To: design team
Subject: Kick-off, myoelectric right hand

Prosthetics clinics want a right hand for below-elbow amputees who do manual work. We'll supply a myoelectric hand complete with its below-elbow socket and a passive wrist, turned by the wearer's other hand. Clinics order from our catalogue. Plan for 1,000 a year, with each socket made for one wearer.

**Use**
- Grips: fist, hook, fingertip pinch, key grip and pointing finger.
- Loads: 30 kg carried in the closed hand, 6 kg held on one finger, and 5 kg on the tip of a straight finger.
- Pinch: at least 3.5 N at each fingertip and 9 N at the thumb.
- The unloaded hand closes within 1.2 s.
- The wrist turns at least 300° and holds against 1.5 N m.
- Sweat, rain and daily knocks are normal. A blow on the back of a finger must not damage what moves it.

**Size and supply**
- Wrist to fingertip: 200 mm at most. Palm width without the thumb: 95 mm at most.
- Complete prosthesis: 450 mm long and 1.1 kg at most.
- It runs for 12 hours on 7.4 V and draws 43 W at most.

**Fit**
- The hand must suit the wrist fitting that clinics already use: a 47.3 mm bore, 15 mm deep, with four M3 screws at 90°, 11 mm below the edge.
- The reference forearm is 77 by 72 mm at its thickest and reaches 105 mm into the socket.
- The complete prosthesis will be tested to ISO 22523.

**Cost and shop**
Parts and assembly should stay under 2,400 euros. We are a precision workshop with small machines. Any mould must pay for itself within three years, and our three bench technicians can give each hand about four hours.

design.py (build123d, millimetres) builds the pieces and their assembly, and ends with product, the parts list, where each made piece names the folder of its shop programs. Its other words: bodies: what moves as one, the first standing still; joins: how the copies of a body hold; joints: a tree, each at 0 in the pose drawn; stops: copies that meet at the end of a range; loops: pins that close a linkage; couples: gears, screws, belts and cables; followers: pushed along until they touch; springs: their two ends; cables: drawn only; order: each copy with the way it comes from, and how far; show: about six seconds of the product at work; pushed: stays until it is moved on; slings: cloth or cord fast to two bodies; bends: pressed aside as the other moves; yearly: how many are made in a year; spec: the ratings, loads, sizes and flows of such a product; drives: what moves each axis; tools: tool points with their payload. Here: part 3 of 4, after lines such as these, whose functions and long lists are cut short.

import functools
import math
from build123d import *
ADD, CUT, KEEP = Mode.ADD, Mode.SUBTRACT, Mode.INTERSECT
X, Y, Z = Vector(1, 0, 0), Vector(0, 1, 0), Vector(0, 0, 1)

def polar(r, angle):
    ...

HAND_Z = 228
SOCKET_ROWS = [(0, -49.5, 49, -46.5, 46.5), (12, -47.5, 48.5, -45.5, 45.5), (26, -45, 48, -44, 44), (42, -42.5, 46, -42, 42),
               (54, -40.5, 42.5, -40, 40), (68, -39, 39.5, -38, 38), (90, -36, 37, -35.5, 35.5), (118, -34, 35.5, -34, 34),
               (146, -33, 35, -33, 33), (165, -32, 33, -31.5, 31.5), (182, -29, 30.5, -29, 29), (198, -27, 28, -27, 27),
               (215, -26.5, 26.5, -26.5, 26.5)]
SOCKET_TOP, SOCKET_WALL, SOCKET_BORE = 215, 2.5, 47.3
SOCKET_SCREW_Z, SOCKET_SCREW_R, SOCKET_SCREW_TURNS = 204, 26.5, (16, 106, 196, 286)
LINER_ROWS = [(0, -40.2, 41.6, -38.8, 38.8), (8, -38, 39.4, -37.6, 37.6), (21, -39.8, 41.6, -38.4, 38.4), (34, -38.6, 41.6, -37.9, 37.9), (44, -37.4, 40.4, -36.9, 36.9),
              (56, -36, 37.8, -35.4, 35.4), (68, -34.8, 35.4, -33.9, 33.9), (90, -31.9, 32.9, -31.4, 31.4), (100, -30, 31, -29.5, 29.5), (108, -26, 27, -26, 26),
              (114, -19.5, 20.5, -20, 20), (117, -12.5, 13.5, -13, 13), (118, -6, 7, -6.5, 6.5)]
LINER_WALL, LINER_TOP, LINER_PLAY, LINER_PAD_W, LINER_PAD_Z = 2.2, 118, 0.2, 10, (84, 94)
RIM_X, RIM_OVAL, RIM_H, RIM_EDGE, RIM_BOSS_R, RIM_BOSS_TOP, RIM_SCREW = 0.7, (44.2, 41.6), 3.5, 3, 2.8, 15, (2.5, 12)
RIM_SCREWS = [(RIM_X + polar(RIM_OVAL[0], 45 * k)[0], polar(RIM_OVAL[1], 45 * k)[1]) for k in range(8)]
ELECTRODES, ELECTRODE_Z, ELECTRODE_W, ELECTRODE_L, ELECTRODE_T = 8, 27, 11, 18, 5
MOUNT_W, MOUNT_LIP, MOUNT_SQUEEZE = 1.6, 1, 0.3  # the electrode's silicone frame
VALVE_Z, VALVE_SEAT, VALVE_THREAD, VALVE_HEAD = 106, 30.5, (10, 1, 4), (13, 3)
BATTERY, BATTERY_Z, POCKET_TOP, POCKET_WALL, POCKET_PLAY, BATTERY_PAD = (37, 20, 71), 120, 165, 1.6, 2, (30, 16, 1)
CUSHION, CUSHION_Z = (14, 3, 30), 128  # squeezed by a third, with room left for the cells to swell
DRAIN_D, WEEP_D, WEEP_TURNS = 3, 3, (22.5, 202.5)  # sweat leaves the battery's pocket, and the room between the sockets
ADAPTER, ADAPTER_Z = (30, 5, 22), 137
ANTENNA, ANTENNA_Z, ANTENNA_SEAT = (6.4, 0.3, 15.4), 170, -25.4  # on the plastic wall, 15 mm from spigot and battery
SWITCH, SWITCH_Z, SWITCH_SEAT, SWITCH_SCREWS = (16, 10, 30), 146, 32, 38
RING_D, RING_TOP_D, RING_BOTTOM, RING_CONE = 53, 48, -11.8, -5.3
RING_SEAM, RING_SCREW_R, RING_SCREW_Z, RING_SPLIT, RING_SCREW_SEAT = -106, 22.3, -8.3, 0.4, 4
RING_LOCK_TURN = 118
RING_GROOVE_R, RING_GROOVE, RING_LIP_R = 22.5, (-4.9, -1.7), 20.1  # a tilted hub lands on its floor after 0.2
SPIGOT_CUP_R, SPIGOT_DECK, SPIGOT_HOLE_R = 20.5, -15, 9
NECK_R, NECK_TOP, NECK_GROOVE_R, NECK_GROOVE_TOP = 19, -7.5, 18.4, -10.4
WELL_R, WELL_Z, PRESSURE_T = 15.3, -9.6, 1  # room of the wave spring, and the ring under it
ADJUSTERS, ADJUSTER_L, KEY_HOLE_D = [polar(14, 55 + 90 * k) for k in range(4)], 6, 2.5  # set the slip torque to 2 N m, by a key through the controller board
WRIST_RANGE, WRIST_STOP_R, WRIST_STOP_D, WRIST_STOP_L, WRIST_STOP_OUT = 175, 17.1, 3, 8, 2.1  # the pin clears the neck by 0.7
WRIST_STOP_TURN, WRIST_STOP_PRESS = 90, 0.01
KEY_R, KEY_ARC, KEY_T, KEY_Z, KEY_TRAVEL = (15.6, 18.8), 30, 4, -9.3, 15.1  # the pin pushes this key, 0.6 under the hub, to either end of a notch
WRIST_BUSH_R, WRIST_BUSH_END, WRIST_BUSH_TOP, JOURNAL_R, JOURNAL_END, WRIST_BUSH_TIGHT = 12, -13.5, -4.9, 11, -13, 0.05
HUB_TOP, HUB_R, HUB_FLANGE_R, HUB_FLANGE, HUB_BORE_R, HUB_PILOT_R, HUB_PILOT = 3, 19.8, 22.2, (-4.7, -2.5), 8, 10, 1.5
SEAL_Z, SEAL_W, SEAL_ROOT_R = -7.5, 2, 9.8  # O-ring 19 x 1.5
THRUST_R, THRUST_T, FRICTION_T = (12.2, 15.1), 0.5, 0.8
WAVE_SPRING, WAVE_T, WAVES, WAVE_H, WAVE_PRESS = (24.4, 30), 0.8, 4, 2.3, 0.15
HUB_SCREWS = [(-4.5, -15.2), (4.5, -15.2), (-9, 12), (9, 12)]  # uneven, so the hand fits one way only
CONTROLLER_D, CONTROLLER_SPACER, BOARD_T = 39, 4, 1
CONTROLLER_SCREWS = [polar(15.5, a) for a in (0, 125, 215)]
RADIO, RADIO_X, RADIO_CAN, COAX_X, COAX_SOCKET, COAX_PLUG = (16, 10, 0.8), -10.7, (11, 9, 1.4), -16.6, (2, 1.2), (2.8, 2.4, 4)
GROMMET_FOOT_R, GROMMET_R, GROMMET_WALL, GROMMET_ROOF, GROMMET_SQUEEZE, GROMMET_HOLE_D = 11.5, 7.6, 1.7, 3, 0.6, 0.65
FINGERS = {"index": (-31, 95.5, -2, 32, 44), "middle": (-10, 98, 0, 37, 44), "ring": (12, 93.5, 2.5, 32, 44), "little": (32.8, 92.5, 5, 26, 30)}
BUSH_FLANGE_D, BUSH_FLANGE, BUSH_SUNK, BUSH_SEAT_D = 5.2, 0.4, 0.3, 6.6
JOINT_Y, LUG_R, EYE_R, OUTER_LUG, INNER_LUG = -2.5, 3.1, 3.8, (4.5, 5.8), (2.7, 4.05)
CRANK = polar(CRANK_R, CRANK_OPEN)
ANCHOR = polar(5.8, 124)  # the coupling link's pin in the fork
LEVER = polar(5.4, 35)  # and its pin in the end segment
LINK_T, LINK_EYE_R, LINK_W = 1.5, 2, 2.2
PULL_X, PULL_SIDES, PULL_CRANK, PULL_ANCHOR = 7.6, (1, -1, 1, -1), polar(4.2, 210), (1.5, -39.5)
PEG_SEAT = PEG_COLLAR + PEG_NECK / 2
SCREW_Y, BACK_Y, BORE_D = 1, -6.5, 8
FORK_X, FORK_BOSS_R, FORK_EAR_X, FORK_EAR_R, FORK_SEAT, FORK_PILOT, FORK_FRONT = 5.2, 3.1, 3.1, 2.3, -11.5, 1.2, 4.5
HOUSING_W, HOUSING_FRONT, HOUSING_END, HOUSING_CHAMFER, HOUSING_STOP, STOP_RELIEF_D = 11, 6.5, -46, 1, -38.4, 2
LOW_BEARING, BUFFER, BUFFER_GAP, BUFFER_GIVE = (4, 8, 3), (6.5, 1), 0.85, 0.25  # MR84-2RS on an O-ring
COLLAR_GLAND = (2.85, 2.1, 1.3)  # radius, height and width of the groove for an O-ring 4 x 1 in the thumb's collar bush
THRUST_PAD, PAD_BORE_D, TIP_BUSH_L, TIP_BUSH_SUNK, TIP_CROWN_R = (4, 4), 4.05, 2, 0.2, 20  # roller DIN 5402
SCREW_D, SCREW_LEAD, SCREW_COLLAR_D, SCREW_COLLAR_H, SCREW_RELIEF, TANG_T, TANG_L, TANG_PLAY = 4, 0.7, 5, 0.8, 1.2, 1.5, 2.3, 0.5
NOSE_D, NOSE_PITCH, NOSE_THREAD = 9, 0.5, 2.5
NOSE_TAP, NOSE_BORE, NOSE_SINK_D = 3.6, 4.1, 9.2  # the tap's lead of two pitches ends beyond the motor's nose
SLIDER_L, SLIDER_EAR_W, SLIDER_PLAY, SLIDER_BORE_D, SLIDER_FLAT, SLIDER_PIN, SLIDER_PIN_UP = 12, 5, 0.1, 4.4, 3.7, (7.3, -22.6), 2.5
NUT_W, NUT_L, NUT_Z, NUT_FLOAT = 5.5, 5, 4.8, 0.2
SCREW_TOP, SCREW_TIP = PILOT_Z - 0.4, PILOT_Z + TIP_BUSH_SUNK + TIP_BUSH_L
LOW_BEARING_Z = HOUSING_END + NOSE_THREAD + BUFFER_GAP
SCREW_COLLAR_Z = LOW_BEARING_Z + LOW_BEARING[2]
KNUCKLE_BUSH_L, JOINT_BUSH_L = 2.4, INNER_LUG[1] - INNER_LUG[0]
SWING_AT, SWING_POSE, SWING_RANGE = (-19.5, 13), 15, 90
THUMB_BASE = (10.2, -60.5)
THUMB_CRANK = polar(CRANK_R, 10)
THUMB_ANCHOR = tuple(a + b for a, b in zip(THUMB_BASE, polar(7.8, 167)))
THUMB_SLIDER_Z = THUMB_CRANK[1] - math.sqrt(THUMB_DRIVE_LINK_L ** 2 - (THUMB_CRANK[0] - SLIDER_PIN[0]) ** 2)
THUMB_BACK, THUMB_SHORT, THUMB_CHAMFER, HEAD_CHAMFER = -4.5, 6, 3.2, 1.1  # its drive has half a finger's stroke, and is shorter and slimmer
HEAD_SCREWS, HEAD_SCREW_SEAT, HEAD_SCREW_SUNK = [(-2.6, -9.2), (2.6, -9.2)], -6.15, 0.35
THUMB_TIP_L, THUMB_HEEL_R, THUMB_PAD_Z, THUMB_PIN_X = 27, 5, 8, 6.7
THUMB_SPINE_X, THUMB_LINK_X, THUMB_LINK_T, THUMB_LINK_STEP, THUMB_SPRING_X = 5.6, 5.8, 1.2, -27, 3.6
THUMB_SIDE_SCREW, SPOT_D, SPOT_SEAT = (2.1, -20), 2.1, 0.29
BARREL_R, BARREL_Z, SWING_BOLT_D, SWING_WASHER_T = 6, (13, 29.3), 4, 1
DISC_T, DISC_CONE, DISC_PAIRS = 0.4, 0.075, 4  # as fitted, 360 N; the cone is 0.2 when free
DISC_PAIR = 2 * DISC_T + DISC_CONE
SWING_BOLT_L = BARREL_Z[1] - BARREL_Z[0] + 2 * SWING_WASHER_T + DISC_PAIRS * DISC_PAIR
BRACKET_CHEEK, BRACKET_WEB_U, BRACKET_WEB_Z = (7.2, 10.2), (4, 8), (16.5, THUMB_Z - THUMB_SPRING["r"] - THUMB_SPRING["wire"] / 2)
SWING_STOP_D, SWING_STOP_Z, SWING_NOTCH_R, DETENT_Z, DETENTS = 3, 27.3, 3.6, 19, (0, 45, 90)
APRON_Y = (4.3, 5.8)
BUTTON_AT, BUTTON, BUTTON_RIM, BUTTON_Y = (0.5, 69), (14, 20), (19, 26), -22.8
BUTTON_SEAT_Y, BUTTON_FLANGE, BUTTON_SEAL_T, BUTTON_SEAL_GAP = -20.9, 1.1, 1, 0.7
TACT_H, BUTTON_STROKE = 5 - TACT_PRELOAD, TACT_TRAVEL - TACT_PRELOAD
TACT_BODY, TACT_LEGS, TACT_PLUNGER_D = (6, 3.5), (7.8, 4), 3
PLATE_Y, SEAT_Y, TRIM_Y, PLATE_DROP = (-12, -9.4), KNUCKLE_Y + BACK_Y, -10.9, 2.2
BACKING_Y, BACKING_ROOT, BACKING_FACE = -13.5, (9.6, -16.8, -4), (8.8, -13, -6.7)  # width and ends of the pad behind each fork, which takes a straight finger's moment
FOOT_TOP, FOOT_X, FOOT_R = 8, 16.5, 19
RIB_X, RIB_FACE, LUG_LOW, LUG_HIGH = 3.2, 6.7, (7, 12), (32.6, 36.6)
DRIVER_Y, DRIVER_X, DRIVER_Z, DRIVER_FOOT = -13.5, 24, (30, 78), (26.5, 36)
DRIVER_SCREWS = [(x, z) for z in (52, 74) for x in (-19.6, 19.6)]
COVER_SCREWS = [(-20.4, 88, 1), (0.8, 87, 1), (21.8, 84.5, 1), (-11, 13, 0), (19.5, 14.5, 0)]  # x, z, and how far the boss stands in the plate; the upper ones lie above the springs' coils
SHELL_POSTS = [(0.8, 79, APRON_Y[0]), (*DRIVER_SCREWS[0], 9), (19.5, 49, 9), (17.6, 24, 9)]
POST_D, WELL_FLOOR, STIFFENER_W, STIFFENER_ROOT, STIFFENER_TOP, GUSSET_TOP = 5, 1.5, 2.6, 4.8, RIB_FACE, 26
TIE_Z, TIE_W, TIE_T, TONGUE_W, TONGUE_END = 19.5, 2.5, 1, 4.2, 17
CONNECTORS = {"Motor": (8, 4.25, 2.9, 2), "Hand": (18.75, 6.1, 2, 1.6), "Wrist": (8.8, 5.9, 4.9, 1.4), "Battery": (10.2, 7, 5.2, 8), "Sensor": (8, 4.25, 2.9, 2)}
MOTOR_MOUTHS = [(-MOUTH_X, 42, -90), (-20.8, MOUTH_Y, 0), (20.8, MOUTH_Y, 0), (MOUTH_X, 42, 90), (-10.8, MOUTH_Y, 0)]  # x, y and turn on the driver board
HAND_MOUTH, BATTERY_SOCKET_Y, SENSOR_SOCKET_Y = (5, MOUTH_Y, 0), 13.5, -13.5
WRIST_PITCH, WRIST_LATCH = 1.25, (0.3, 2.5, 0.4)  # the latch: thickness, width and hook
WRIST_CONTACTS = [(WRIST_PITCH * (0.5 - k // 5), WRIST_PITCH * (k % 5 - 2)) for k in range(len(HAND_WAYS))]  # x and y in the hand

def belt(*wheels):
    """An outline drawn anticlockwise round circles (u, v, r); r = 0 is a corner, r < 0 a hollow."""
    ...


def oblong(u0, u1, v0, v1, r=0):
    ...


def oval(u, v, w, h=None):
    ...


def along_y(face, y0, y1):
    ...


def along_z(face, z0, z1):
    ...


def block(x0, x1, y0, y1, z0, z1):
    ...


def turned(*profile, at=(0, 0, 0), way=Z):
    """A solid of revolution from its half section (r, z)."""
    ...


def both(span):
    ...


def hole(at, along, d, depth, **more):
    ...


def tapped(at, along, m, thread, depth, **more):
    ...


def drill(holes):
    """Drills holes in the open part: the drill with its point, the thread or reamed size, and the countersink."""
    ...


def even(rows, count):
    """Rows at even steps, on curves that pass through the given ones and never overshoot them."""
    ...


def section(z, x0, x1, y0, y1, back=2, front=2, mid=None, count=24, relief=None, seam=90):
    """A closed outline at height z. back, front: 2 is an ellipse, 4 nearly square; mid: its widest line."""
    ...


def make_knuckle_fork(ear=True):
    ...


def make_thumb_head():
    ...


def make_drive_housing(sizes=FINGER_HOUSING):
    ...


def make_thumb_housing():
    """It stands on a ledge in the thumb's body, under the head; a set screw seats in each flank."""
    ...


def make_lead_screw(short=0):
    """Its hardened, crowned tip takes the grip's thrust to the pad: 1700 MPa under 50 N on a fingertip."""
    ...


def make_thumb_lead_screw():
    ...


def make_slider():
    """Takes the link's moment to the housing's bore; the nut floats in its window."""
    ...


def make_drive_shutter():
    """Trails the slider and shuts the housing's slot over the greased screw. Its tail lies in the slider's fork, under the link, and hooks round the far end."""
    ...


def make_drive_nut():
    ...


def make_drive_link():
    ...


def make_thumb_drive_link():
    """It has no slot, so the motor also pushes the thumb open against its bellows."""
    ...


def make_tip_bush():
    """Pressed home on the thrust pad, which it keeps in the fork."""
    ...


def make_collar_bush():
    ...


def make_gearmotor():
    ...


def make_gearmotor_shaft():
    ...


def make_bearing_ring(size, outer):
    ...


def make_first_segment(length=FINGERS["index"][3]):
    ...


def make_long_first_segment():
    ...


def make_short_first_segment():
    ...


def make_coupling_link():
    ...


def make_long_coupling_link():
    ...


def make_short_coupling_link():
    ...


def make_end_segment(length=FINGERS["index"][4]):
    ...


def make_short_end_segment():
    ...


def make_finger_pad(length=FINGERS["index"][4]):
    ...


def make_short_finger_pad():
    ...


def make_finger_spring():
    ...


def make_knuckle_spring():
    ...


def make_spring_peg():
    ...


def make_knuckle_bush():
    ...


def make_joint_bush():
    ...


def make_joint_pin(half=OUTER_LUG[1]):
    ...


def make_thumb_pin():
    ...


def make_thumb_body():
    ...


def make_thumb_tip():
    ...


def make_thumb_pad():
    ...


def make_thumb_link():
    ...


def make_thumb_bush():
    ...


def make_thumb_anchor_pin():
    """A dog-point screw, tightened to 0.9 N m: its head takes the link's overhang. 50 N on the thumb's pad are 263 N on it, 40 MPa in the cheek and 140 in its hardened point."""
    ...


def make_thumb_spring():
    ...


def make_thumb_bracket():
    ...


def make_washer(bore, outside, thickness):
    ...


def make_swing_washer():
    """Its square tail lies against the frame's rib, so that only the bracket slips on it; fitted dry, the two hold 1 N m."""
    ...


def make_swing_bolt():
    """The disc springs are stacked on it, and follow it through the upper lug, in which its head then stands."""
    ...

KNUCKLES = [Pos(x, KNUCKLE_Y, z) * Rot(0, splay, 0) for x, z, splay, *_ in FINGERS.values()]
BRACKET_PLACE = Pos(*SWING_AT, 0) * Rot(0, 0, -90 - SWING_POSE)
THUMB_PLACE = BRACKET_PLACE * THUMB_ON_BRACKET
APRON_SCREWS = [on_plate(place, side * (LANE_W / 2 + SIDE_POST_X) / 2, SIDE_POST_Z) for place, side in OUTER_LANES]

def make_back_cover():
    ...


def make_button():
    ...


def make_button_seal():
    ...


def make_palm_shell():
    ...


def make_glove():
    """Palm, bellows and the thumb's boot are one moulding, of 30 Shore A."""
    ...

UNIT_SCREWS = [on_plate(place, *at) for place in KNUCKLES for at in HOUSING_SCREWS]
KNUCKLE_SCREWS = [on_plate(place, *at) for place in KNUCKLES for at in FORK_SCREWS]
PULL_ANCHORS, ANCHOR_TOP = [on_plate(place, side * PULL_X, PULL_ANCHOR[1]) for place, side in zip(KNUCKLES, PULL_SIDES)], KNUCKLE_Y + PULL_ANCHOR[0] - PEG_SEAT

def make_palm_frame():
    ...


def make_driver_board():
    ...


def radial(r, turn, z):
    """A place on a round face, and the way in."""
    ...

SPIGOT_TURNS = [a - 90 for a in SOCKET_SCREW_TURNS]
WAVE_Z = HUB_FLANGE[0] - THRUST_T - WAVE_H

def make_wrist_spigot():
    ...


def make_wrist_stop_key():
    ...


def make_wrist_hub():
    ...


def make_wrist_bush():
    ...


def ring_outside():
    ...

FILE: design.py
def ring_inside():
    (low, high), lip = RING_GROOVE, NECK_GROOVE_R + 0.05
    return [(RING_LIP_R, 0), (RING_LIP_R, high), (RING_GROOVE_R, high), (RING_GROOVE_R, low), (NECK_R, low), (NECK_R, NECK_GROOVE_TOP - 0.05), (lip, NECK_GROOVE_TOP - 0.05), (lip, RING_BOTTOM)]


RING_HOLES = [hole((RING_SCREW_R, RING_SPLIT / 2, RING_SCREW_Z), Y, 2.7, RING_SCREW_SEAT + 1), tapped((-RING_SCREW_R, RING_SPLIT / 2, RING_SCREW_Z), Y, 2.5, 6.8, 8),
              tapped(*radial(RING_D / 2, RING_LOCK_TURN, RING_SCREW_Z - 1), 2.5, 8.6, 9.6)]
RING_COUNTERBORE, RING_RELIEF = 5, (0.6, 8)  # a second, shallower cut takes the feather edge off the seat


def make_wrist_ring_half():
    with BuildPart() as half:
        add(turned(*ring_outside(), *ring_inside()))
        add(block(-30, 30, -30, RING_SPLIT / 2, -20, 5), mode=CUT)
        add(along_y(oval(RING_SCREW_R, RING_SCREW_Z, RING_COUNTERBORE), RING_SCREW_SEAT, 30), mode=CUT)
        add(along_y(oval(RING_SCREW_R + RING_RELIEF[0], RING_SCREW_Z, RING_COUNTERBORE), RING_RELIEF[1], 30), mode=CUT)
        drill(RING_HOLES)
    return half.part


FRICTION_RING = (2 * HUB_R + 0.4, 2 * HUB_FLANGE_R, FRICTION_T)
THRUST_DISC = (2 * THRUST_R[0], 2 * THRUST_R[1], THRUST_T)


def make_friction_ring():
    return make_washer(*FRICTION_RING)


def make_thrust_disc():
    return make_washer(*THRUST_DISC)


def make_pressure_ring():
    return make_washer(*THRUST_DISC[:2], PRESSURE_T)


CONTROLLER_Z = SPIGOT_DECK - CONTROLLER_SPACER
WRIST_PLUG_TOP = CONTROLLER_Z + CONNECTORS["Wrist"][1] + CONNECTORS["Wrist"][3]
GROMMET_TOP = WRIST_PLUG_TOP + 0.2 + GROMMET_ROOF


def grommet_room():
    foot, tower, step = GROMMET_FOOT_R - GROMMET_WALL, GROMMET_R - GROMMET_WALL, SPIGOT_DECK - GROMMET_WALL
    with BuildPart() as room:
        add(turned((0, CONTROLLER_Z), (foot, CONTROLLER_Z), (foot - 0.1, step), (tower + 0.1, step), (tower, GROMMET_TOP - GROMMET_ROOF), (0, GROMMET_TOP - GROMMET_ROOF)))
        with BuildSketch(Plane.XY.offset(GROMMET_TOP)), Locations(*WRIST_CONTACTS):
            Circle(GROMMET_HOLE_D / 2)
        extrude(amount=-GROMMET_ROOF)
    return room.part


def make_wrist_grommet():
    """A hood over the wrist plug, its foot squeezed between board and spigot. It shuts the hub's bore against water, and grips each core, so that the wrist's twist ends here."""
    foot, bead = GROMMET_FOOT_R, SPIGOT_DECK + GROMMET_SQUEEZE
    with BuildPart() as grommet:
        add(turned((0, CONTROLLER_Z), (foot, CONTROLLER_Z), (foot - 0.1, SPIGOT_DECK), (foot - 0.4, bead), (foot - GROMMET_WALL + 0.2, bead), (foot - GROMMET_WALL - 0.1, SPIGOT_DECK),
                   (GROMMET_R + 0.1, SPIGOT_DECK), (GROMMET_R - 1, GROMMET_TOP - 1, 1), (0, GROMMET_TOP)))
        add(grommet_room(), mode=CUT)
    return grommet.part


def make_controller_board():
    with BuildPart() as board:
        with BuildSketch():
            Circle(CONTROLLER_D / 2)
            with Locations(*[(x, -y) for x, y in CONTROLLER_SCREWS]):
                Circle(1.1, mode=CUT)
            with Locations(*[(x, -y) for x, y in ADJUSTERS]):
                Circle(KEY_HOLE_D / 2, mode=CUT)
        extrude(amount=BOARD_T)
    return board.part


# ---------------------------------------------------------------- socket

def level(rows, z):
    """The row of a loft at height z."""
    rows = even(rows, 200)
    a, b = next((a, b) for a, b in zip(rows, rows[1:]) if b[0] >= z)
    return [u + (v - u) * (z - a[0]) / (b[0] - a[0]) for u, v in zip(a, b)]


def inset(row, t):
    z, x0, x1, y0, y1 = row
    return z, x0 + t, x1 - t, y0 + t, y1 - t


def on_wall(rows, turn, z, out=0):
    """A point on an oval wall, or so far outside it."""
    _, x0, x1, y0, y1 = inset(level(rows, z), -out)
    return Vector((x0 + x1) / 2 + polar((x1 - x0) / 2, turn)[0], (y0 + y1) / 2 + polar((y1 - y0) / 2, turn)[1], z)


def rim_outline(play=0):
    return oval(RIM_X, 0, *(2 * (r + RIM_EDGE + play) for r in RIM_OVAL))

def make_outer_socket():
    # printed and painted
    rows = even(SOCKET_ROWS, 24)
    w, d, h = SWITCH
    with BuildPart() as room:
        add(Solid.make_loft([section(*inset((z + (z > SOCKET_TOP - 1) - (z < 1), *sides), SOCKET_WALL)) for z, *sides in rows]))
        add(block(-60, 60, -60, 60, 1, SOCKET_TOP - 17), mode=KEEP)
        for x, y in RIM_SCREWS:  # bosses that grow out of the wall
            add(along_z(belt((x, y, RIM_BOSS_R), (1.2 * x, 1.2 * y, 2.5 * RIM_BOSS_R)), 0, RIM_BOSS_TOP), mode=CUT)
        add(along_y(oblong(-ANTENNA[0] / 2 - 1, ANTENNA[0] / 2 + 1, ANTENNA_Z - 1, ANTENNA_Z + ANTENNA[2] + 0.5, 1), -40, ANTENNA_SEAT), mode=CUT)  # the antenna's seat
    with BuildPart() as socket:
        add(Solid.make_loft([section(*row) for row in rows]))
        add(room.part, mode=CUT)
        add(along_z(rim_outline(LINER_PLAY), -1, RIM_H), mode=CUT)
        add(turned((0, 190), (SOCKET_BORE / 2, 190), (SOCKET_BORE / 2, SOCKET_TOP - 0.5), (SOCKET_BORE / 2 + 0.5, SOCKET_TOP), (0, SOCKET_TOP)), mode=CUT)
        for a in SPIGOT_TURNS:
            at, way = radial(SOCKET_SCREW_R, a, SOCKET_SCREW_Z)
            add(turned((0, -2), (3.1, -2), (3.1, 0), (1.7, 0), (1.7, 5), (0, 5), at=at, way=way), mode=CUT)
        for x, y in RIM_SCREWS:
            add(along_z(oval(x, y, 0.8 * RIM_SCREW[0]), RIM_H, RIM_SCREW[1] + 1.2), mode=CUT)
        add(along_y(oval(0, VALVE_Z, VALVE_HEAD[0] + 0.8), 20, 40), mode=CUT)
        add(along_y(belt((0, SWITCH_Z - SWITCH_SCREWS / 2 + 6, 11), (0, SWITCH_Z + SWITCH_SCREWS / 2 - 6, 11)), SWITCH_SEAT - 5, SWITCH_SEAT))  # the switch's seat
        add(along_y(belt((0, SWITCH_Z - SWITCH_SCREWS / 2 + 6, 10.3), (0, SWITCH_Z + SWITCH_SCREWS / 2 - 6, 10.3)), SWITCH_SEAT, 40), mode=CUT)
        add(along_y(oblong(-w / 2 - 0.3, w / 2 + 0.3, SWITCH_Z - h / 2 - 0.3, SWITCH_Z + h / 2 + 0.3, 4.3), 20, 40), mode=CUT)
        for side in (1, -1):
            add(along_y(oval(0, SWITCH_Z + side * SWITCH_SCREWS / 2, 1.7), 20, 40), mode=CUT)
    return socket.part


ELECTRODE_TURNS = [90 + 360 * (k + 0.5) / ELECTRODES for k in range(ELECTRODES)]


def electrode_place(turn):
    """A flat seat on the inner socket; its y points out."""
    up = (on_wall(LINER_ROWS, turn, ELECTRODE_Z + 8) - on_wall(LINER_ROWS, turn, ELECTRODE_Z - 8)).normalized()
    across = on_wall(LINER_ROWS, turn - 1, ELECTRODE_Z) - on_wall(LINER_ROWS, turn + 1, ELECTRODE_Z)
    return Location(Plane(on_wall(LINER_ROWS, turn, ELECTRODE_Z, 0.2), across - up * across.dot(up), up))


ELECTRODE_PLACES = [electrode_place(turn) for turn in ELECTRODE_TURNS]


def electrode_outline(grow=0):
    w, h = ELECTRODE_W / 2 + grow, ELECTRODE_L / 2 + grow
    return oblong(-w, w, -h, h, 2 + grow)


def liner_bore():
    rows, out = even(LINER_ROWS, 30), []
    for k, row in enumerate(rows):
        a, b = rows[max(k - 1, 0)], rows[min(k + 1, len(rows) - 1)]
        across, down = polar(LINER_WALL, math.degrees(math.atan2(a[4] - b[4], b[0] - a[0])))
        out.append(inset((row[0] - down, *row[1:]), across) if k else inset((-0.5, *row[1:]), 0.8))  # the mouth flares
    return Solid.make_loft([section(*row) for row in out])


def make_inner_socket():
    # printed, and sealed airtight with a skin-safe paint
    w, d, t = BATTERY[0] / 2 + POCKET_PLAY, BATTERY[1] / 2 + POCKET_PLAY, POCKET_WALL
    band = Solid.make_loft([section(*inset(level(SOCKET_ROWS, z), SOCKET_WALL + LINER_PLAY)) for z in LINER_PAD_Z])
    with BuildPart() as liner:
        add(Solid.make_loft([section(*row) for row in even(LINER_ROWS, 30)]))
        add(along_z(rim_outline(), 0, RIM_H))
        add([band & Rot(0, 0, 45 * k) * block(20, 50, -LINER_PAD_W / 2, LINER_PAD_W / 2, 0, LINER_TOP) for k in range(len(RIM_SCREWS))])  # pads take the bending to the outer socket
        add(along_z(oblong(-w - t, w + t, -d - t, d + t, 4 + t), LINER_TOP - 12, POCKET_TOP))
        add(along_z(oblong(-w, w, -d, d, 4), BATTERY_Z - BATTERY_PAD[2], POCKET_TOP), mode=CUT)
        for x in (5.5 - w, w - 5.5):
            add(along_y(oblong(x - DRAIN_D / 2, x + DRAIN_D / 2, BATTERY_Z - BATTERY_PAD[2], BATTERY_Z - BATTERY_PAD[2] + DRAIN_D, 0.5), -d - t, d + t), mode=CUT)
        for turn in WEEP_TURNS:
            add(along_z(oval(RIM_X + polar(RIM_OVAL[0] + RIM_EDGE, turn)[0], polar(RIM_OVAL[1] + RIM_EDGE, turn)[1], WEEP_D), 0, RIM_H), mode=CUT)
        add([place * along_y(electrode_outline(MOUNT_W + MOUNT_LIP), -5, 0) for place in ELECTRODE_PLACES])
        add(along_y(oval(0, VALVE_Z, VALVE_HEAD[0] + 2), 15, VALVE_SEAT))
        add(liner_bore(), mode=CUT)
        add([place * along_y(electrode_outline(MOUNT_W - MOUNT_SQUEEZE), -8, 3) for place in ELECTRODE_PLACES], mode=CUT)
        add(along_y(oval(0, VALVE_Z, VALVE_THREAD[0] - VALVE_THREAD[1]), 0, VALVE_SEAT), mode=CUT)  # the valve forms its own thread
        drill([hole((x, y, 0), Z, RIM_SCREW[0] + 0.3, RIM_H, countersink=4.8) for x, y in RIM_SCREWS])
    return liner.part


# ---------------------------------------------------------------- bought parts

def make_electrode():
    face = MOUNT_LIP - ELECTRODE_T
    with BuildPart() as electrode:
        add(along_y(electrode_outline(), face, MOUNT_LIP))
        for z in (-6, 0, 6):  # skin contacts
            add(along_y(oblong(-4, 4, z - 1.5, z + 1.5, 1), face - 0.6, face))
    return electrode.part


def make_electrode_mount():
    """The electrode's silicone frame seals its window, and lets it follow the skin."""
    with BuildPart() as mount:
        add(along_y(electrode_outline(MOUNT_W + MOUNT_LIP - 0.2), 0, MOUNT_LIP))
        add(along_y(electrode_outline(MOUNT_W), MOUNT_LIP - ELECTRODE_T + 0.6, 0))
        add(along_y(electrode_outline(), -ELECTRODE_T, ELECTRODE_T), mode=CUT)
    return mount.part


def make_socket_valve():
    (d, _, length), (head, height) = VALVE_THREAD, VALVE_HEAD
    with BuildPart() as valve:
        add(turned((0, 1 - length), (3, 1 - length), (3, -length), (d / 2 - 0.6, -length), (d / 2, 0.6 - length), (d / 2, 0), (head / 2, 0), (head / 2, height - 0.5), (head / 2 - 0.5, height),
                   (4, height), (4, height - 1), (3.5, height - 1), (3.5, height + 0.6), (3, height + 1), (0, height + 1)))  # the button in its head lets the air in
        for x in (-5.1, 5.1):  # for a pin spanner
            add(along_z(oval(x, 0, 1.2), height - 2, height), mode=CUT)
    return valve.part


def make_box(size, r):
    with BuildPart() as box:
        Box(*size, align=(Align.CENTER, Align.CENTER, Align.MIN))
        fillet(box.edges().filter_by(Axis.Z), r)
    return box.part


def make_switch_unit():
    w, d, h = SWITCH
    with BuildPart() as unit:
        add(along_y(belt((0, -SWITCH_SCREWS / 2 + 6, 10), (0, SWITCH_SCREWS / 2 - 6, 10)), 0, 1.5))
        add(along_y(oblong(-w / 2, w / 2, -h / 2, h / 2, 4), -d, 0))
        add(turned((0, 1.5), (4.5, 1.5), (4, 3), (0, 3), at=(0, 0, 6), way=Y))  # power button
        add(along_y(belt((-2.8, -7, 1.6), (2.8, -7, 1.6)), -5, 2), mode=CUT)  # USB-C receptacle
        for end in (1, -1):
            add(along_y(oval(0, end * SWITCH_SCREWS / 2, 2.4), -1, 3), mode=CUT)
    return unit.part


def plug_nose(w, d, h, _):
    """The part of a plug that is in its socket; a corner is left out as the key."""
    w, h = w / 2 - 0.8, h - 0.4
    return along_y(belt((-w, 0.4), (w, 0.4), (w, h - 0.6), (w - 0.6, h), (-w, h)), 0, d - 1.2)


def latches():
    """At each end of the wrist's header a latch hooks over a ledge of the plug."""
    (w, d, h, out), (t, width, hook) = CONNECTORS["Wrist"], WRIST_LATCH
    x, tip, ledge = w / 2, w / 2 - 0.4 - hook, 0.5
    outline = [(x, d), (x, -ledge), (tip, -ledge), (x, -out), (x + t, -out), (x + t, d)]
    return [along_z(belt(*[(side * u, v) for u, v in outline][::side]), (h - width) / 2, (h + width) / 2) for side in (1, -1)]


def make_socket(kind):
    w, d, h, _ = CONNECTORS[kind]
    with BuildPart() as socket:
        add(block(-w / 2, w / 2, 0, d, 0, h))
        add(plug_nose(*CONNECTORS[kind]), mode=CUT)
        if kind == "Wrist":
            add(latches())
    return socket.part


def make_plug(kind):
    w, _, h, out = CONNECTORS[kind]
    with BuildPart() as plug:
        add(plug_nose(*CONNECTORS[kind]))
        add(block(0.4 - w / 2, w / 2 - 0.4, -out, 0, 0.2, h))
        if kind == "Wrist":
            (_, width, hook) = WRIST_LATCH
            for span in both((w / 2 - 0.4 - hook, w / 2)):
                add(block(*span, -out, -0.5, (h - width) / 2, (h + width) / 2), mode=CUT)
    return plug.part


def make_radio_module():
    (length, _, base), (d, height) = RADIO, COAX_SOCKET
    with BuildPart() as module:
        add(make_box(RADIO, 0.2))
        add(Pos((length - RADIO_CAN[0]) / 2 - 0.5, 0, base) * make_box(RADIO_CAN, 0.4))
        add(along_z(oval(COAX_X - RADIO_X, 0, d), base, base + height))  # U.FL receptacle
    return module.part


def make_antenna_plug():
    d, height, reach = COAX_PLUG
    with BuildPart() as plug:
        add(along_z(oval(0, 0, d), 0.3, height))
        add(block(-0.8, 0.8, 0, reach, height - 1.6, height))  # the crimp
        add(along_z(oval(0, 0, COAX_SOCKET[0]), 0, COAX_SOCKET[1]), mode=CUT)
    return plug.part


def make_screw(d, length, head, height, kind):
    """kind: "cap" (hexagon socket), "pan" (cross recess) or "flat" (countersunk)."""
    r, tip = d / 2, 0.12 * d
    shank = [(0, -length), (r - tip, -length), (r, -length + tip)]
    crown = {"cap": [(r, 0), (head / 2, 0), (head / 2, 0.9 * height), (0.46 * head, height), (0, height)], "flat": [(r, r - head / 2), (head / 2, 0), (0, 0)]}.get(
        kind, [(r, 0), (head / 2, 0), (head / 2 - 0.55 * height, 0.45 * height, 0.55 * height), (0, height)])
    top = crown[-1][1]
    with BuildPart() as screw:
        add(turned(*shank, *crown))
        with BuildSketch(Plane.XY.offset(top)):
            if kind == "cap":
                RegularPolygon(0.41 * d, 6, major_radius=False)
            else:
                Rectangle(0.5 * head, 0.2 * d)
                Rectangle(0.2 * d, 0.5 * head)
        extrude(amount=-0.4 * d, mode=CUT)
    return screw.part


def make_set_screw(d, length):
    with BuildPart() as screw:
        add(turned((0, -length), (0.38 * d, -length), (d / 2, -length + 0.12 * d), (d / 2, 0), (0, 0)))
        with BuildSketch():
            RegularPolygon(0.24 * d, 6, major_radius=False)
        extrude(amount=-0.4 * d, mode=CUT)
    return screw.part


def make_dowel(d, length):
    with BuildPart() as dowel:
        Cylinder(d / 2, length, align=(Align.CENTER, Align.CENTER, Align.MIN))
        chamfer(dowel.edges().filter_by(GeomType.CIRCLE), 0.1 * d)
    return dowel.part


def make_disc_spring():
    with BuildPart() as spring:
        add(turned((2.1, DISC_CONE), (4, 0), (4, DISC_T), (2.1, DISC_T + DISC_CONE)))
    return spring.part


def make_wave_spring():
    """Two turns of flat wire that lie in one another; the crests press on the rings above and below."""
    rise, count = WAVE_H + 2 * WAVE_PRESS - WAVE_T, 8 * WAVES
    rims = [Edge.make_spline([(*polar(d / 2, 360 * k / count), rise * (1 - math.cos(2 * math.pi * WAVES * k / count)) / 2) for k in range(count)],
                             periodic=True, parameters=list(range(count + 1))) for d in WAVE_SPRING]
    with BuildPart() as spring:
        add(Solid.extrude(Face.make_surface_from_curves(*rims), Z * WAVE_T))
    return spring.part


def make_o_ring(r, cord):
    with BuildPart() as ring:
        Torus(r, cord / 2)
    return ring.part


def make_cable_tie():
    """Drawn shut round the frame's tongue and the hand lead."""
    w, (back, front) = TONGUE_W / 2, (PLATE_Y[0] - 1.8, PLATE_Y[1])
    with BuildPart() as tie:
        add(along_z(oblong(-w - TIE_T, w + TIE_T, back - TIE_T, front + TIE_T, TIE_T), -TIE_W / 2, TIE_W / 2))
        add(along_z(oblong(-w - 3.8, -w - 0.2, front - 5, front, 0.4), -2.35, 2.35))
        add(block(-w, w, back, front, -3, 3), mode=CUT)
        add(block(-w - 4, -w - TIE_T, front - 3.5, front - 2, -TIE_W / 2 - 0.3, TIE_W / 2 + 0.3), mode=CUT)  # the pawl's slot
    return tie.part


def make_plunger_body():
    with BuildPart() as body:
        add(turned((0, -9), (1.7, -9), (2, -8.7), (2, -0.3), (1.7, 0), (1.24, 0), (1.24, -0.15), (1.3, -0.15), (1.3, -5.5), (0, -5.5)))
        add(block(-3, 3, -0.3, 0.3, -9, -8.3), mode=CUT)
    return body.part


def make_plunger_ball():
    with BuildPart() as ball:
        with Locations((0, 0, -0.45)):
            Sphere(1.25)
    return ball.part


def make_tact_switch_body():
    (w, h), side, (span, pitch) = TACT_BODY, TACT_BODY[0] / 2, TACT_LEGS
    leg = [(side - 0.3, 1), (side - 0.3, 1.3), (side + 0.7, 1.3), (side + 0.7, 0.3), (span / 2, 0.3), (span / 2, 0), (side + 0.4, 0), (side + 0.4, 1)]
    with BuildPart() as body:
        with Locations((0, 0, (h - 0.4) / 2)):
            Box(w, w, h - 0.4)
        with Locations((0, 0, h - 0.2)):
            Box(w - 0.3, w - 0.3, 0.4)  # the steel cover
        with Locations((0, 0, h + 0.1)), GridLocations(4.6, 4.6, 2, 2):
            Cylinder(0.4, 0.2)  # the pegs that rivet it on
        with Locations((0, 0, h)):
            Cylinder(TACT_PLUNGER_D / 2 + 0.1, 2.6, mode=CUT)
        for y in (-pitch / 2, pitch / 2):
            with BuildSketch(Plane.XZ.offset(y)):
                with BuildLine():
                    Polyline(*leg, close=True)
                make_face()
                mirror(about=Plane.YZ)
            extrude(amount=0.35, both=True)
    return body.part


def make_tact_switch_button():
    with BuildPart() as button:
        add(along_z(oval(0, 0, TACT_PLUNGER_D), TACT_BODY[1] - 1.3 + BUTTON_STROKE, TACT_H))
        chamfer(button.faces().sort_by(Axis.Z)[-1].edges(), 0.15)
    return button.part


# ---------------------------------------------------------------- places

HAND = Pos(0, 0, HAND_Z)
FINGER_PLACES = [HAND * place for place in KNUCKLES]
BRACKET, THUMB = HAND * BRACKET_PLACE, HAND * THUMB_PLACE
UNITS = [*FINGER_PLACES, THUMB]
FIRSTS = [sizes[3] for sizes in FINGERS.values()]
JOINTS = [place * Pos(0, JOINT_Y, length) for place, length in zip(FINGER_PLACES, FIRSTS)]
SCREW_AXES = [unit * Pos(0, SCREW_Y, 0) for unit in UNITS]
MOTOR_AXES = [*SCREW_AXES[:4], SCREW_AXES[4] * Pos(0, 0, THUMB_SHORT)]
CRANKS = [CRANK] * 4 + [THUMB_CRANK]
SLIDER_PINS = [SLIDER_PIN] * 4 + [(SLIDER_PIN[0], THUMB_SLIDER_Z)]
THUMB_SPRING_PLACE = THUMB * Pos(0, *THUMB_BASE) * Rot(0, 180, 0)
INDEX, MIDDLE, RING, LITTLE = range(4)
RING_HALVES = [HAND * Rot(0, 0, RING_SEAM + a) for a in (0, 180)]
SWING = HAND * Pos(*SWING_AT, 0)
SWING_WASHER_Z = (BARREL_Z[0] - SWING_WASHER_T, BARREL_Z[1])
DISCS = [SWING * Pos(0, 0, BARREL_Z[1] + SWING_WASHER_T + n * DISC_PAIR) * Rot(flip, 0, 0) * Pos(0, 0, k * DISC_T)
         for n in range(1, DISC_PAIRS, 2) for flip, k in ((180, 1), (180, 0), (0, 0), (0, 1))]  # nested pairs, rim to rim
PULL_SPRINGS = [place * Location(Plane((side * PULL_X, *PULL_ANCHOR), X, Vector(0, *PULL_CRANK) - Vector(0, *PULL_ANCHOR))) for place, side in zip(FINGER_PLACES, PULL_SIDES)]
BATTERY_TOP = BATTERY_Z + BATTERY[2]
PACK = Pos(0, 0, BATTERY_TOP + BATTERY_PAD[2]) * Rot(0, 0, -90)
TACT = HAND * Pos(BUTTON_AT[0], DRIVER_Y - BOARD_T, BUTTON_AT[1]) * Rot(90, 0, 0)
PLUNGER = HAND * Pos(SWING_AT[0], RIB_FACE, DETENT_Z) * Rot(-90, 0, 0)
DRIVER = HAND * Pos(0, DRIVER_Y, 0) * Rot(90, 0, 0)
CONTROLLER = HAND * Pos(0, 0, CONTROLLER_Z) * Rot(180, 0, 0)
COAX = CONTROLLER * Pos(COAX_X, 0, BOARD_T + RADIO[2])
ANTENNA_PLACE = Pos(0, ANTENNA_SEAT + ANTENNA[1] / 2, ANTENNA_Z)


def upright(kind):
    """A socket that stands on its back."""
    _, d, h, _ = CONNECTORS[kind]
    return Rot(-90, 0, 0) * Pos(0, -d, -h / 2)


SOCKETS = {"Motor": [DRIVER * Pos(x, y, BOARD_T) * Rot(0, 0, turn) for x, y, turn in MOTOR_MOUTHS], "Hand": [DRIVER * Pos(*HAND_MOUTH[:2], BOARD_T)],
           "Wrist": [CONTROLLER * Rot(180, 0, 90) * upright("Wrist")], "Battery": [CONTROLLER * Pos(0, -BATTERY_SOCKET_Y, BOARD_T) * upright("Battery")],
           "Sensor": [CONTROLLER * Pos(0, -SENSOR_SOCKET_Y, BOARD_T) * upright("Sensor")]}
CUSHION_PLACES = [Rot(0, 0, 90 * k) * Pos(0, (BATTERY[1 - k % 2] + CUSHION[1]) / 2, CUSHION_Z) for k in range(4)]
ADAPTER_PLACE = Pos(0, -BATTERY[1] / 2 - POCKET_PLAY - POCKET_WALL - ADAPTER[1] / 2, ADAPTER_Z)


def seat(at, along):
    """A screw's place: where its head bears, and the way that it goes in."""
    return Location(Plane(at, z_dir=-Vector(along)))


def across(y, z, x=0, side=1):
    """The place of a pin, bush or washer that lies along x."""
    return Pos(x, y, z) * Rot(0, 90 * side, 0)


def between(a, b, x):
    """A flat link's place, from one pin (y, z) to the other."""
    return Location(Plane((x, *a), x_dir=(0, b[0] - a[0], b[1] - a[1]), z_dir=X))


def coupler(k):
    return FINGER_PLACES[k] * between(ANCHOR, (JOINT_Y + LEVER[0], FIRSTS[k] + LEVER[1]), -LINK_T / 2)


def copies(piece, places):
    return [place * piece for place in places]


if __name__ == "__main__":
    flat_m2x6, flat_m2x4 = make_screw(2, 6, 3.8, 0, "flat"), make_screw(2, 4, 3.8, 0, "flat")
    first, end, pad, link = make_first_segment(), make_end_segment(), make_finger_pad(), make_coupling_link()
    assembly = Compound(children=[
        make_outer_socket(),  # Outer socket-1
        make_inner_socket(),  # Inner socket-1
        *copies(make_screw(*RIM_SCREW, 4.7, 0, "flat"), [seat((x, y, 0.05), Z) for x, y in RIM_SCREWS]),  # Rim screw
        *copies(make_electrode(), ELECTRODE_PLACES),  # Electrode
        *copies(make_electrode_mount(), ELECTRODE_PLACES),  # Electrode mount
        seat((0, VALVE_SEAT, VALVE_Z), -Y) * make_socket_valve(),  # Socket valve-1
        Pos(0, 0, BATTERY_Z) * make_box(BATTERY, 3),  # Battery-1
        *copies(make_box(BATTERY_PAD, 1), [Pos(0, 0, z) for z in (BATTERY_Z - BATTERY_PAD[2], BATTERY_TOP)]),  # Battery pad
        PACK * make_socket("Battery"),  # Pack socket-1
        PACK * make_plug("Battery"),  # Pack plug-1
        *copies(make_box(CUSHION, 0.3), CUSHION_PLACES),  # Battery cushion
        ADAPTER_PLACE * make_box(ADAPTER, 1),  # Electrode adapter-1
        Pos(0, SWITCH_SEAT, SWITCH_Z) * make_switch_unit(),  # Switch unit-1
        *copies(make_screw(2.2, 6, 3.9, 1.6, "pan"), [seat((0, SWITCH_SEAT + 1.5, SWITCH_Z + end * SWITCH_SCREWS / 2), -Y) for end in (1, -1)]),  # Switch screw
        *copies(make_screw(3, 6, 5.6, 2.4, "pan"), [seat(*radial(SOCKET_SCREW_R, a, SOCKET_SCREW_Z)) for a in SPIGOT_TURNS]),  # Socket screw
        HAND * make_wrist_spigot(),  # Wrist spigot-1
        HAND * make_wrist_bush(),  # Wrist bush-1
        HAND * Pos(0, 0, WAVE_Z - WAVE_PRESS) * make_wave_spring(),  # Wave spring-1
        HAND * Pos(0, 0, WAVE_Z - PRESSURE_T) * make_pressure_ring(),  # Pressure ring-1
        *copies(make_set_screw(2.5, ADJUSTER_L), [HAND * seat((x, y, WAVE_Z - PRESSURE_T - ADJUSTER_L), Z) for x, y in ADJUSTERS]),  # Wrist set screw
        HAND * Pos(0, 0, HUB_FLANGE[0] - THRUST_T) * make_thrust_disc(),  # Thrust disc-1
        HAND * Pos(0, 0, HUB_FLANGE[1]) * make_friction_ring(),  # Friction ring-1
        *copies(make_wrist_ring_half(), RING_HALVES),  # Wrist ring half
        *copies(make_screw(2.5, 10, 4.5, 2.5, "cap"), [half * seat((RING_SCREW_R, RING_SCREW_SEAT, RING_SCREW_Z), -Y) for half in RING_HALVES]),  # Ring screw
        *copies(make_set_screw(2.5, 8), [half * seat(*radial(NECK_R + 8, RING_LOCK_TURN, RING_SCREW_Z - 1)) for half in RING_HALVES]),  # Ring set screw
        HAND * Pos(*polar(WRIST_STOP_R, WRIST_STOP_TURN), HUB_FLANGE[0] - WRIST_STOP_OUT) * make_dowel(WRIST_STOP_D, WRIST_STOP_L),  # Wrist stop pin-1
        HAND * Pos(0, 0, KEY_Z) * make_wrist_stop_key(),  # Wrist stop key-1
        CONTROLLER * make_controller_board(),  # Controller board-1
        CONTROLLER * Pos(RADIO_X, 0, BOARD_T) * make_radio_module(),  # Radio module-1
        COAX * make_antenna_plug(),  # Antenna plug-1
        ANTENNA_PLACE * make_box(ANTENNA, 0.1),  # Antenna-1
        HAND * make_wrist_grommet(),  # Wrist grommet-1
        *copies(make_washer(2.2, 4, CONTROLLER_SPACER), [HAND * Pos(x, y, CONTROLLER_Z) for x, y in CONTROLLER_SCREWS]),  # Controller spacer
        *copies(make_screw(2, 8, 4, 1.6, "pan"), [HAND * seat((x, y, CONTROLLER_Z - BOARD_T), Z) for x, y in CONTROLLER_SCREWS]),  # Controller screw
        HAND * make_wrist_hub(),  # Wrist hub-1
        HAND * Pos(0, 0, SEAL_Z) * make_o_ring((SEAL_ROOT_R + JOURNAL_R + WRIST_BUSH_TIGHT) / 2, 1.5),  # Wrist seal-1
        HAND * make_palm_frame(),  # Palm frame-1
        *copies(make_screw(3, 10, 5.5, 3, "cap"), [HAND * seat((x, y, FOOT_TOP), -Z) for x, y in HUB_SCREWS]),  # Hub screw
        *copies(make_drive_housing(), FINGER_PLACES),  # Drive housing
        THUMB * make_thumb_housing(),  # Thumb housing-1
        *copies(make_gearmotor(), SCREW_AXES[:4]),  # Finger motor
        *copies(make_gearmotor_shaft(), SCREW_AXES[:4]),  # Finger motor shaft
        MOTOR_AXES[4] * make_gearmotor(),  # Thumb motor-1
        MOTOR_AXES[4] * make_gearmotor_shaft(),  # Thumb motor shaft-1
        *copies(make_lead_screw(), SCREW_AXES[:4]),  # Lead screw
        SCREW_AXES[4] * make_thumb_lead_screw(),  # Thumb lead screw-1
        *copies(make_bearing_ring(LOW_BEARING, True), [axis * Pos(0, 0, LOW_BEARING_Z) for axis in SCREW_AXES[:4]]),  # Motor bearing outer
        *copies(make_bearing_ring(LOW_BEARING, False), [axis * Pos(0, 0, LOW_BEARING_Z) for axis in SCREW_AXES[:4]]),  # Motor bearing inner
        MOTOR_AXES[4] * Pos(0, 0, HOUSING_END + NOSE_THREAD + BUFFER_GIVE) * make_collar_bush(),  # Collar bush-1
        MOTOR_AXES[4] * Pos(0, 0, HOUSING_END + NOSE_THREAD + BUFFER_GIVE + COLLAR_GLAND[1]) * make_o_ring((LOW_BEARING[0] / 2 + COLLAR_GLAND[0]) / 2, 1),  # Collar seal-1
        *copies(make_o_ring(sum(BUFFER) / 2, BUFFER[1]), [axis * Pos(0, 0, LOW_BEARING_Z - BUFFER_GAP / 2) for axis in MOTOR_AXES]),  # Buffer ring
        *copies(make_dowel(*THRUST_PAD), [axis * Pos(0, 0, SCREW_TIP) for axis in SCREW_AXES]),  # Thrust pad
        *copies(make_tip_bush(), [axis * Pos(0, 0, SCREW_TIP) * Rot(180, 0, 0) for axis in SCREW_AXES]),  # Tip bush
        *copies(make_slider(), [unit * Pos(0, 0, pin[1] - SLIDER_PIN_UP) for unit, pin in zip(UNITS, SLIDER_PINS)]),  # Slider
        *copies(make_drive_nut(), [axis * Pos(0, 0, pin[1] - SLIDER_PIN_UP + NUT_Z) for axis, pin in zip(SCREW_AXES, SLIDER_PINS)]),  # Drive nut
        *copies(make_drive_shutter(), [place * Pos(0, 0, SLIDER_PIN[1] - SLIDER_PIN_UP) for place in FINGER_PLACES]),  # Drive shutter
        *copies(make_dowel(2, 5), [unit * across(*pin, -2.5) for unit, pin in zip(UNITS, SLIDER_PINS)]),  # Slider pin
        *copies(make_drive_link(), [place * between(SLIDER_PIN, CRANK, -LINK_T / 2) for place in FINGER_PLACES]),  # Drive link
        THUMB * between(SLIDER_PINS[4], THUMB_CRANK, -LINK_T / 2) * make_thumb_drive_link(),  # Thumb drive link-1
        *copies(make_knuckle_fork(), FINGER_PLACES),  # Knuckle fork
        THUMB * make_thumb_head(),  # Thumb head-1
        *copies(make_knuckle_bush(), [unit * across(0, 0, side * (FORK_X - BUSH_SUNK - KNUCKLE_BUSH_L), side) for unit in UNITS for side in (1, -1)]),  # Knuckle bush
        *copies(flat_m2x6, [HAND * seat((x, PLATE_Y[0], z), Y) for x, z in UNIT_SCREWS]),  # Unit screw
        *copies(make_screw(2, 8, 3.8, 0, "flat"), [HAND * seat((x, BACKING_Y, z), Y) for x, z in KNUCKLE_SCREWS]),  # Fork screw
        *copies(first, [FINGER_PLACES[INDEX], FINGER_PLACES[RING]]),  # First segment
        FINGER_PLACES[MIDDLE] * make_long_first_segment(),  # Long first segment-1
        FINGER_PLACES[LITTLE] * make_short_first_segment(),  # Short first segment-1
        *copies(link, [coupler(INDEX), coupler(RING)]),  # Coupling link
        coupler(MIDDLE) * make_long_coupling_link(),  # Long coupling link-1
        coupler(LITTLE) * make_short_coupling_link(),  # Short coupling link-1
        *copies(end, JOINTS[:3]),  # End segment
        JOINTS[LITTLE] * make_short_end_segment(),  # Short end segment-1
        *copies(pad, JOINTS[:3]),  # Finger pad
        JOINTS[LITTLE] * make_short_finger_pad(),  # Short finger pad-1
        *copies(make_joint_bush(), [joint * across(0, 0, side * INNER_LUG[0], side) for joint in JOINTS for side in (1, -1)]),  # Joint bush
        *copies(make_finger_spring(), JOINTS),  # Finger spring
        *copies(make_knuckle_spring(), PULL_SPRINGS),  # Knuckle spring

        *copies(make_spring_peg(), [*[place * across(*PULL_CRANK, side * (PULL_X - PEG_SEAT), side) for place, side in zip(FINGER_PLACES, PULL_SIDES)],
                                    *[HAND * seat((x, ANCHOR_TOP, z), -Y) for x, z in PULL_ANCHORS]]),  # Spring peg
        *copies(make_dowel(3, 14), [place * across(0, 0, -7) for place in FINGER_PLACES]),  # Knuckle pin
        *copies(make_dowel(2, 6), [place * across(*ANCHOR, -3) for place in FINGER_PLACES]),  # Anchor pin
        *copies(make_dowel(2, 10), [place * across(*CRANK, -5) for place in FINGER_PLACES]),  # Crank pin
        *copies(make_dowel(2, 8), [joint * across(*LEVER, -4) for joint in JOINTS]),  # Lever pin
        *copies(make_joint_pin(), [joint * across(0, 0, -OUTER_LUG[1], -1) for joint in JOINTS]),  # Joint pin
        *copies(make_screw(2, 4, 4, 1.6, "pan"), [*[joint * across(0, 0, OUTER_LUG[1]) for joint in JOINTS], THUMB * across(0, 0, -THUMB_PIN_X, -1)]),  # Joint screw
        BRACKET * make_thumb_bracket(),  # Thumb bracket-1
        *copies(make_swing_washer(), [SWING * Pos(0, 0, z) for z in SWING_WASHER_Z]),  # Swing washer
        *copies(make_disc_spring(), DISCS),  # Disc spring
        SWING * Pos(0, 0, LUG_LOW[1] + SWING_BOLT_L) * make_swing_bolt(),  # Swing bolt-1
        HAND * Pos(SWING_AT[0], SWING_AT[1] - SWING_NOTCH_R - 0.2, SWING_STOP_Z) * Rot(90, 0, 0) * make_dowel(SWING_STOP_D, 10),  # Swing stop pin-1
        PLUNGER * make_plunger_body(),  # Plunger body-1
        PLUNGER * make_plunger_ball(),  # Plunger ball-1
        THUMB * make_thumb_body(),  # Thumb body-1
        *copies(make_thumb_bush(), [THUMB * across(*THUMB_BASE, side * THUMB_SPRING_X, side) for side in (1, -1)]),  # Thumb bush
        *copies(flat_m2x4, [THUMB * seat((x, HEAD_SCREW_SEAT, z), Y) for x, z in HEAD_SCREWS]),  # Thumb screw
        *copies(make_set_screw(2, 3), [THUMB * across(*THUMB_SIDE_SCREW, side * (HOUSING_W / 2 - SPOT_SEAT + 3), side) for side in (1, -1)]),  # Thumb set screw
        *copies(make_thumb_link(), [THUMB * between(THUMB_ANCHOR, THUMB_CRANK, x) for x in (THUMB_LINK_X, -THUMB_LINK_X - THUMB_LINK_T)]),  # Thumb link
        THUMB * make_thumb_tip(),  # Thumb tip-1
        THUMB * make_thumb_pad(),  # Thumb pad-1
        THUMB * across(0, 0, THUMB_PIN_X) * make_thumb_pin(),  # Thumb pin-1
        THUMB * across(*THUMB_CRANK, -7) * make_dowel(2, 14),  # Thumb crank pin-1
        THUMB * across(*THUMB_BASE, -10) * make_dowel(3, 20),  # Thumb base pin-1
        *copies(make_thumb_anchor_pin(), [THUMB * across(*THUMB_ANCHOR, side * BRACKET_CHEEK[1], side) for side in (1, -1)]),  # Thumb anchor pin
        THUMB_SPRING_PLACE * make_thumb_spring(),  # Thumb spring-1
        DRIVER * make_driver_board(),  # Driver board-1
        *copies(make_socket("Motor"), SOCKETS["Motor"]),  # Motor socket
        *copies(make_plug("Motor"), SOCKETS["Motor"]),  # Motor plug
        *copies(make_socket("Hand"), SOCKETS["Hand"]),  # Hand socket
        *copies(make_plug("Hand"), SOCKETS["Hand"]),  # Hand plug
        *copies(make_socket("Wrist"), SOCKETS["Wrist"]),  # Wrist socket
        *copies(make_plug("Wrist"), SOCKETS["Wrist"]),  # Wrist plug
        *copies(make_socket("Battery"), SOCKETS["Battery"]),  # Battery socket
        *copies(make_plug("Battery"), SOCKETS["Battery"]),  # Battery plug
        *copies(make_socket("Sensor"), SOCKETS["Sensor"]),  # Sensor socket
        *copies(make_plug("Sensor"), SOCKETS["Sensor"]),  # Sensor plug
        *copies(make_screw(2, 4, 4, 1.6, "pan"), [HAND * seat((x, DRIVER_Y - BOARD_T, z), Y) for x, z in DRIVER_SCREWS]),  # Board screw
        TACT * make_tact_switch_body(),  # Tactile switch-1
        TACT * make_tact_switch_button(),  # Tactile plunger-1
        HAND * Pos(BUTTON_AT[0], 0, BUTTON_AT[1]) * make_button(),  # Button-1
        HAND * Pos(BUTTON_AT[0], BUTTON_SEAT_Y + BUTTON_SEAL_T, BUTTON_AT[1]) * Rot(90, 0, 0) * make_button_seal(),  # Button seal-1
        HAND * make_back_cover(),  # Back cover-1
        *copies(make_screw(2.2, 7, 3.9, 1.6, "pan"), [HAND * seat((x, PLATE_Y[1] + sunk, z), -Y) for x, z, sunk in COVER_SCREWS]),  # Cover screw
        HAND * make_palm_shell(),  # Palm shell-1
        *copies(make_screw(2, 5, 4, 1.6, "pan"), [HAND * seat((x, y + WELL_FLOOR, z), -Y) for x, z, y in SHELL_POSTS]),  # Shell screw
        *copies(make_screw(1.6, 5, 3.2, 1.3, "pan"), [HAND * seat((x, APRON_Y[1], z), -Y) for x, z in APRON_SCREWS]),  # Apron screw
        HAND * Pos(HAND_MOUTH[0], 0, TIE_Z) * make_cable_tie(),  # Cable tie-1
        HAND * make_glove(),  # Glove-1
    ])


# ---------------------------------------------------------------- product

def at(place, x=0, y=0, z=0):
    return [round(v, 3) for v in (place * Pos(x, y, z)).position]


def way(place, x, y, z):
    return [round(b - a, 5) for a, b in zip(place.position, (place * Pos(x, y, z)).position)]


def many(name, count, first=1):
    return [f"{name}-{k}" for k in range(first, first + count)]


def made(name, material, finish, **more):
    return {name: {"folder": name.lower().replace(" ", "_"), "material": material, "finish": finish, **more}}


def thread(male, d, pitch, start, end):
    return {"male": male, "d": d, "pitch": pitch, "from": list(start), "to": list(end)}


def threads(holes):
    pitch = {1.6: 0.35, 2: 0.4, 2.5: 0.45, 3: 0.5, 4: 0.7}
    return [thread(False, h["tap"], h.get("pitch", pitch[h["tap"]]), h["at"], Vector(h["at"]) + Vector(h["along"]) * h["tap_depth"]) for h in holes if "tap" in h]


def nose_thread(short):
    return thread(False, NOSE_D, NOSE_PITCH, (0, SCREW_Y, HOUSING_END + short), (0, SCREW_Y, HOUSING_END + short + NOSE_TAP))


def lead_thread(short):
    return thread(True, SCREW_D, SCREW_LEAD, (0, 0, SCREW_TOP), (0, 0, SCREW_COLLAR_Z + short + SCREW_COLLAR_H + SCREW_RELIEF))


def steel(name, **more):
    return {"bought": name, "finish": "stainless steel", **more}


def flat_screw(length):
    return steel(f"countersunk screw ISO 7046 M2 x {length}, A2", material="stainless steel 304", grams=0.15, threads=[thread(True, 2, 0.4, (0, 0, -0.9), (0, 0, -length))])


def plastic_screw(d, length, head="pan", plain=0):
    return steel(f"thread-forming screw for plastics, {head} head, blunt, {d} x {length}, A2", material="stainless steel 304", grams=round(0.005 * d * d * (length + 2 * d), 2),
                 threads=[thread(True, d, -round(0.4 * d, 2), (0, 0, -plain), (0, 0, -length))])


def dowel(d, length):
    return steel(f"hardened dowel pin {d} m6 x {length}, stainless steel C1, ISO 8734", material="hardened steel, 50 HRC", grams=round(0.006 * d * d * length, 2))


def motor(ratio, rpm, rated, stall):
    name = f"coreless planetary gear motor 10 mm, 7.2 V, 1.1 A stall, {ratio}:1, {rpm} rpm, {rated} mN m rated, {stall} mN m at stall, magnetic encoder"
    return ({"bought": name, "material": "stainless steel", "finish": "nickel steel", "grams": 10.5,
             "threads": [thread(True, NOSE_D, NOSE_PITCH, (0, 0, HOUSING_END), (0, 0, HOUSING_END + NOSE_THREAD))]},
            {"bought": name, "material": "stainless steel", "finish": "steel", "grams": 0.5})


def bearing(name, grams):
    return {"bought": name, "material": "bearing steel 100Cr6", "finish": "steel", "grams": grams}


def put(names, place=None, direction=None, travel=30, **more):
    names = [names] if isinstance(names, str) else list(names)
    return {"put": names, **({"from": way(place, *direction), "travel": travel} if direction else {}), **more}


def hinge(name, on, moves, place, y, z, span=None, axis=(-1, 0, 0), **more):
    return {"name": name, "type": "hinge", "on": on, "moves": moves, "at": at(place, 0, y, z), "axis": way(place, *axis), **({"range": span} if span else {}), **more}


def pin(a, b, place, y, z):
    return {"between": [a, b], "at": at(place, 0, y, z), "axis": way(place, 1, 0, 0)}


# The aluminium castings are solution treated and aged to T6 before they are machined, the first segments' steel to H1025
CAST, SATIN, HARD_STRIP, BRONZE, PAD = "aluminium A356", "#b9b9b4 satin aluminium", "stainless spring steel 301", "phosphor bronze", "#7f8c74 silicone"
DIGITS = [*FINGERS, "thumb"]
FIRST = ["First segment-1", "Long first segment-1", "First segment-2", "Short first segment-1"]
COUPLER = ["Coupling link-1", "Long coupling link-1", "Coupling link-2", "Short coupling link-1"]
END, PADS = [*many("End segment", 3), "Short end segment-1"], [*many("Finger pad", 3), "Short finger pad-1"]
FORKS, MOTORS = [*many("Knuckle fork", 4), "Thumb head-1"], [*many("Finger motor", 4), "Thumb motor-1"]
SHAFTS, DRIVE_LINKS = [*many("Finger motor shaft", 4), "Thumb motor shaft-1"], [*many("Drive link", 4), "Thumb drive link-1"]
HOUSINGS, LEAD_SCREWS = [*many("Drive housing", 4), "Thumb housing-1"], [*many("Lead screw", 4), "Thumb lead screw-1"]
WORLD, UP, DOWN, PALMWARD, BACKWARD = Location(), (0, 0, 1), (0, 0, -1), (0, 1, 0), (0, -1, 0)
SIDES = [(1, 0, 0), (-1, 0, 0)]
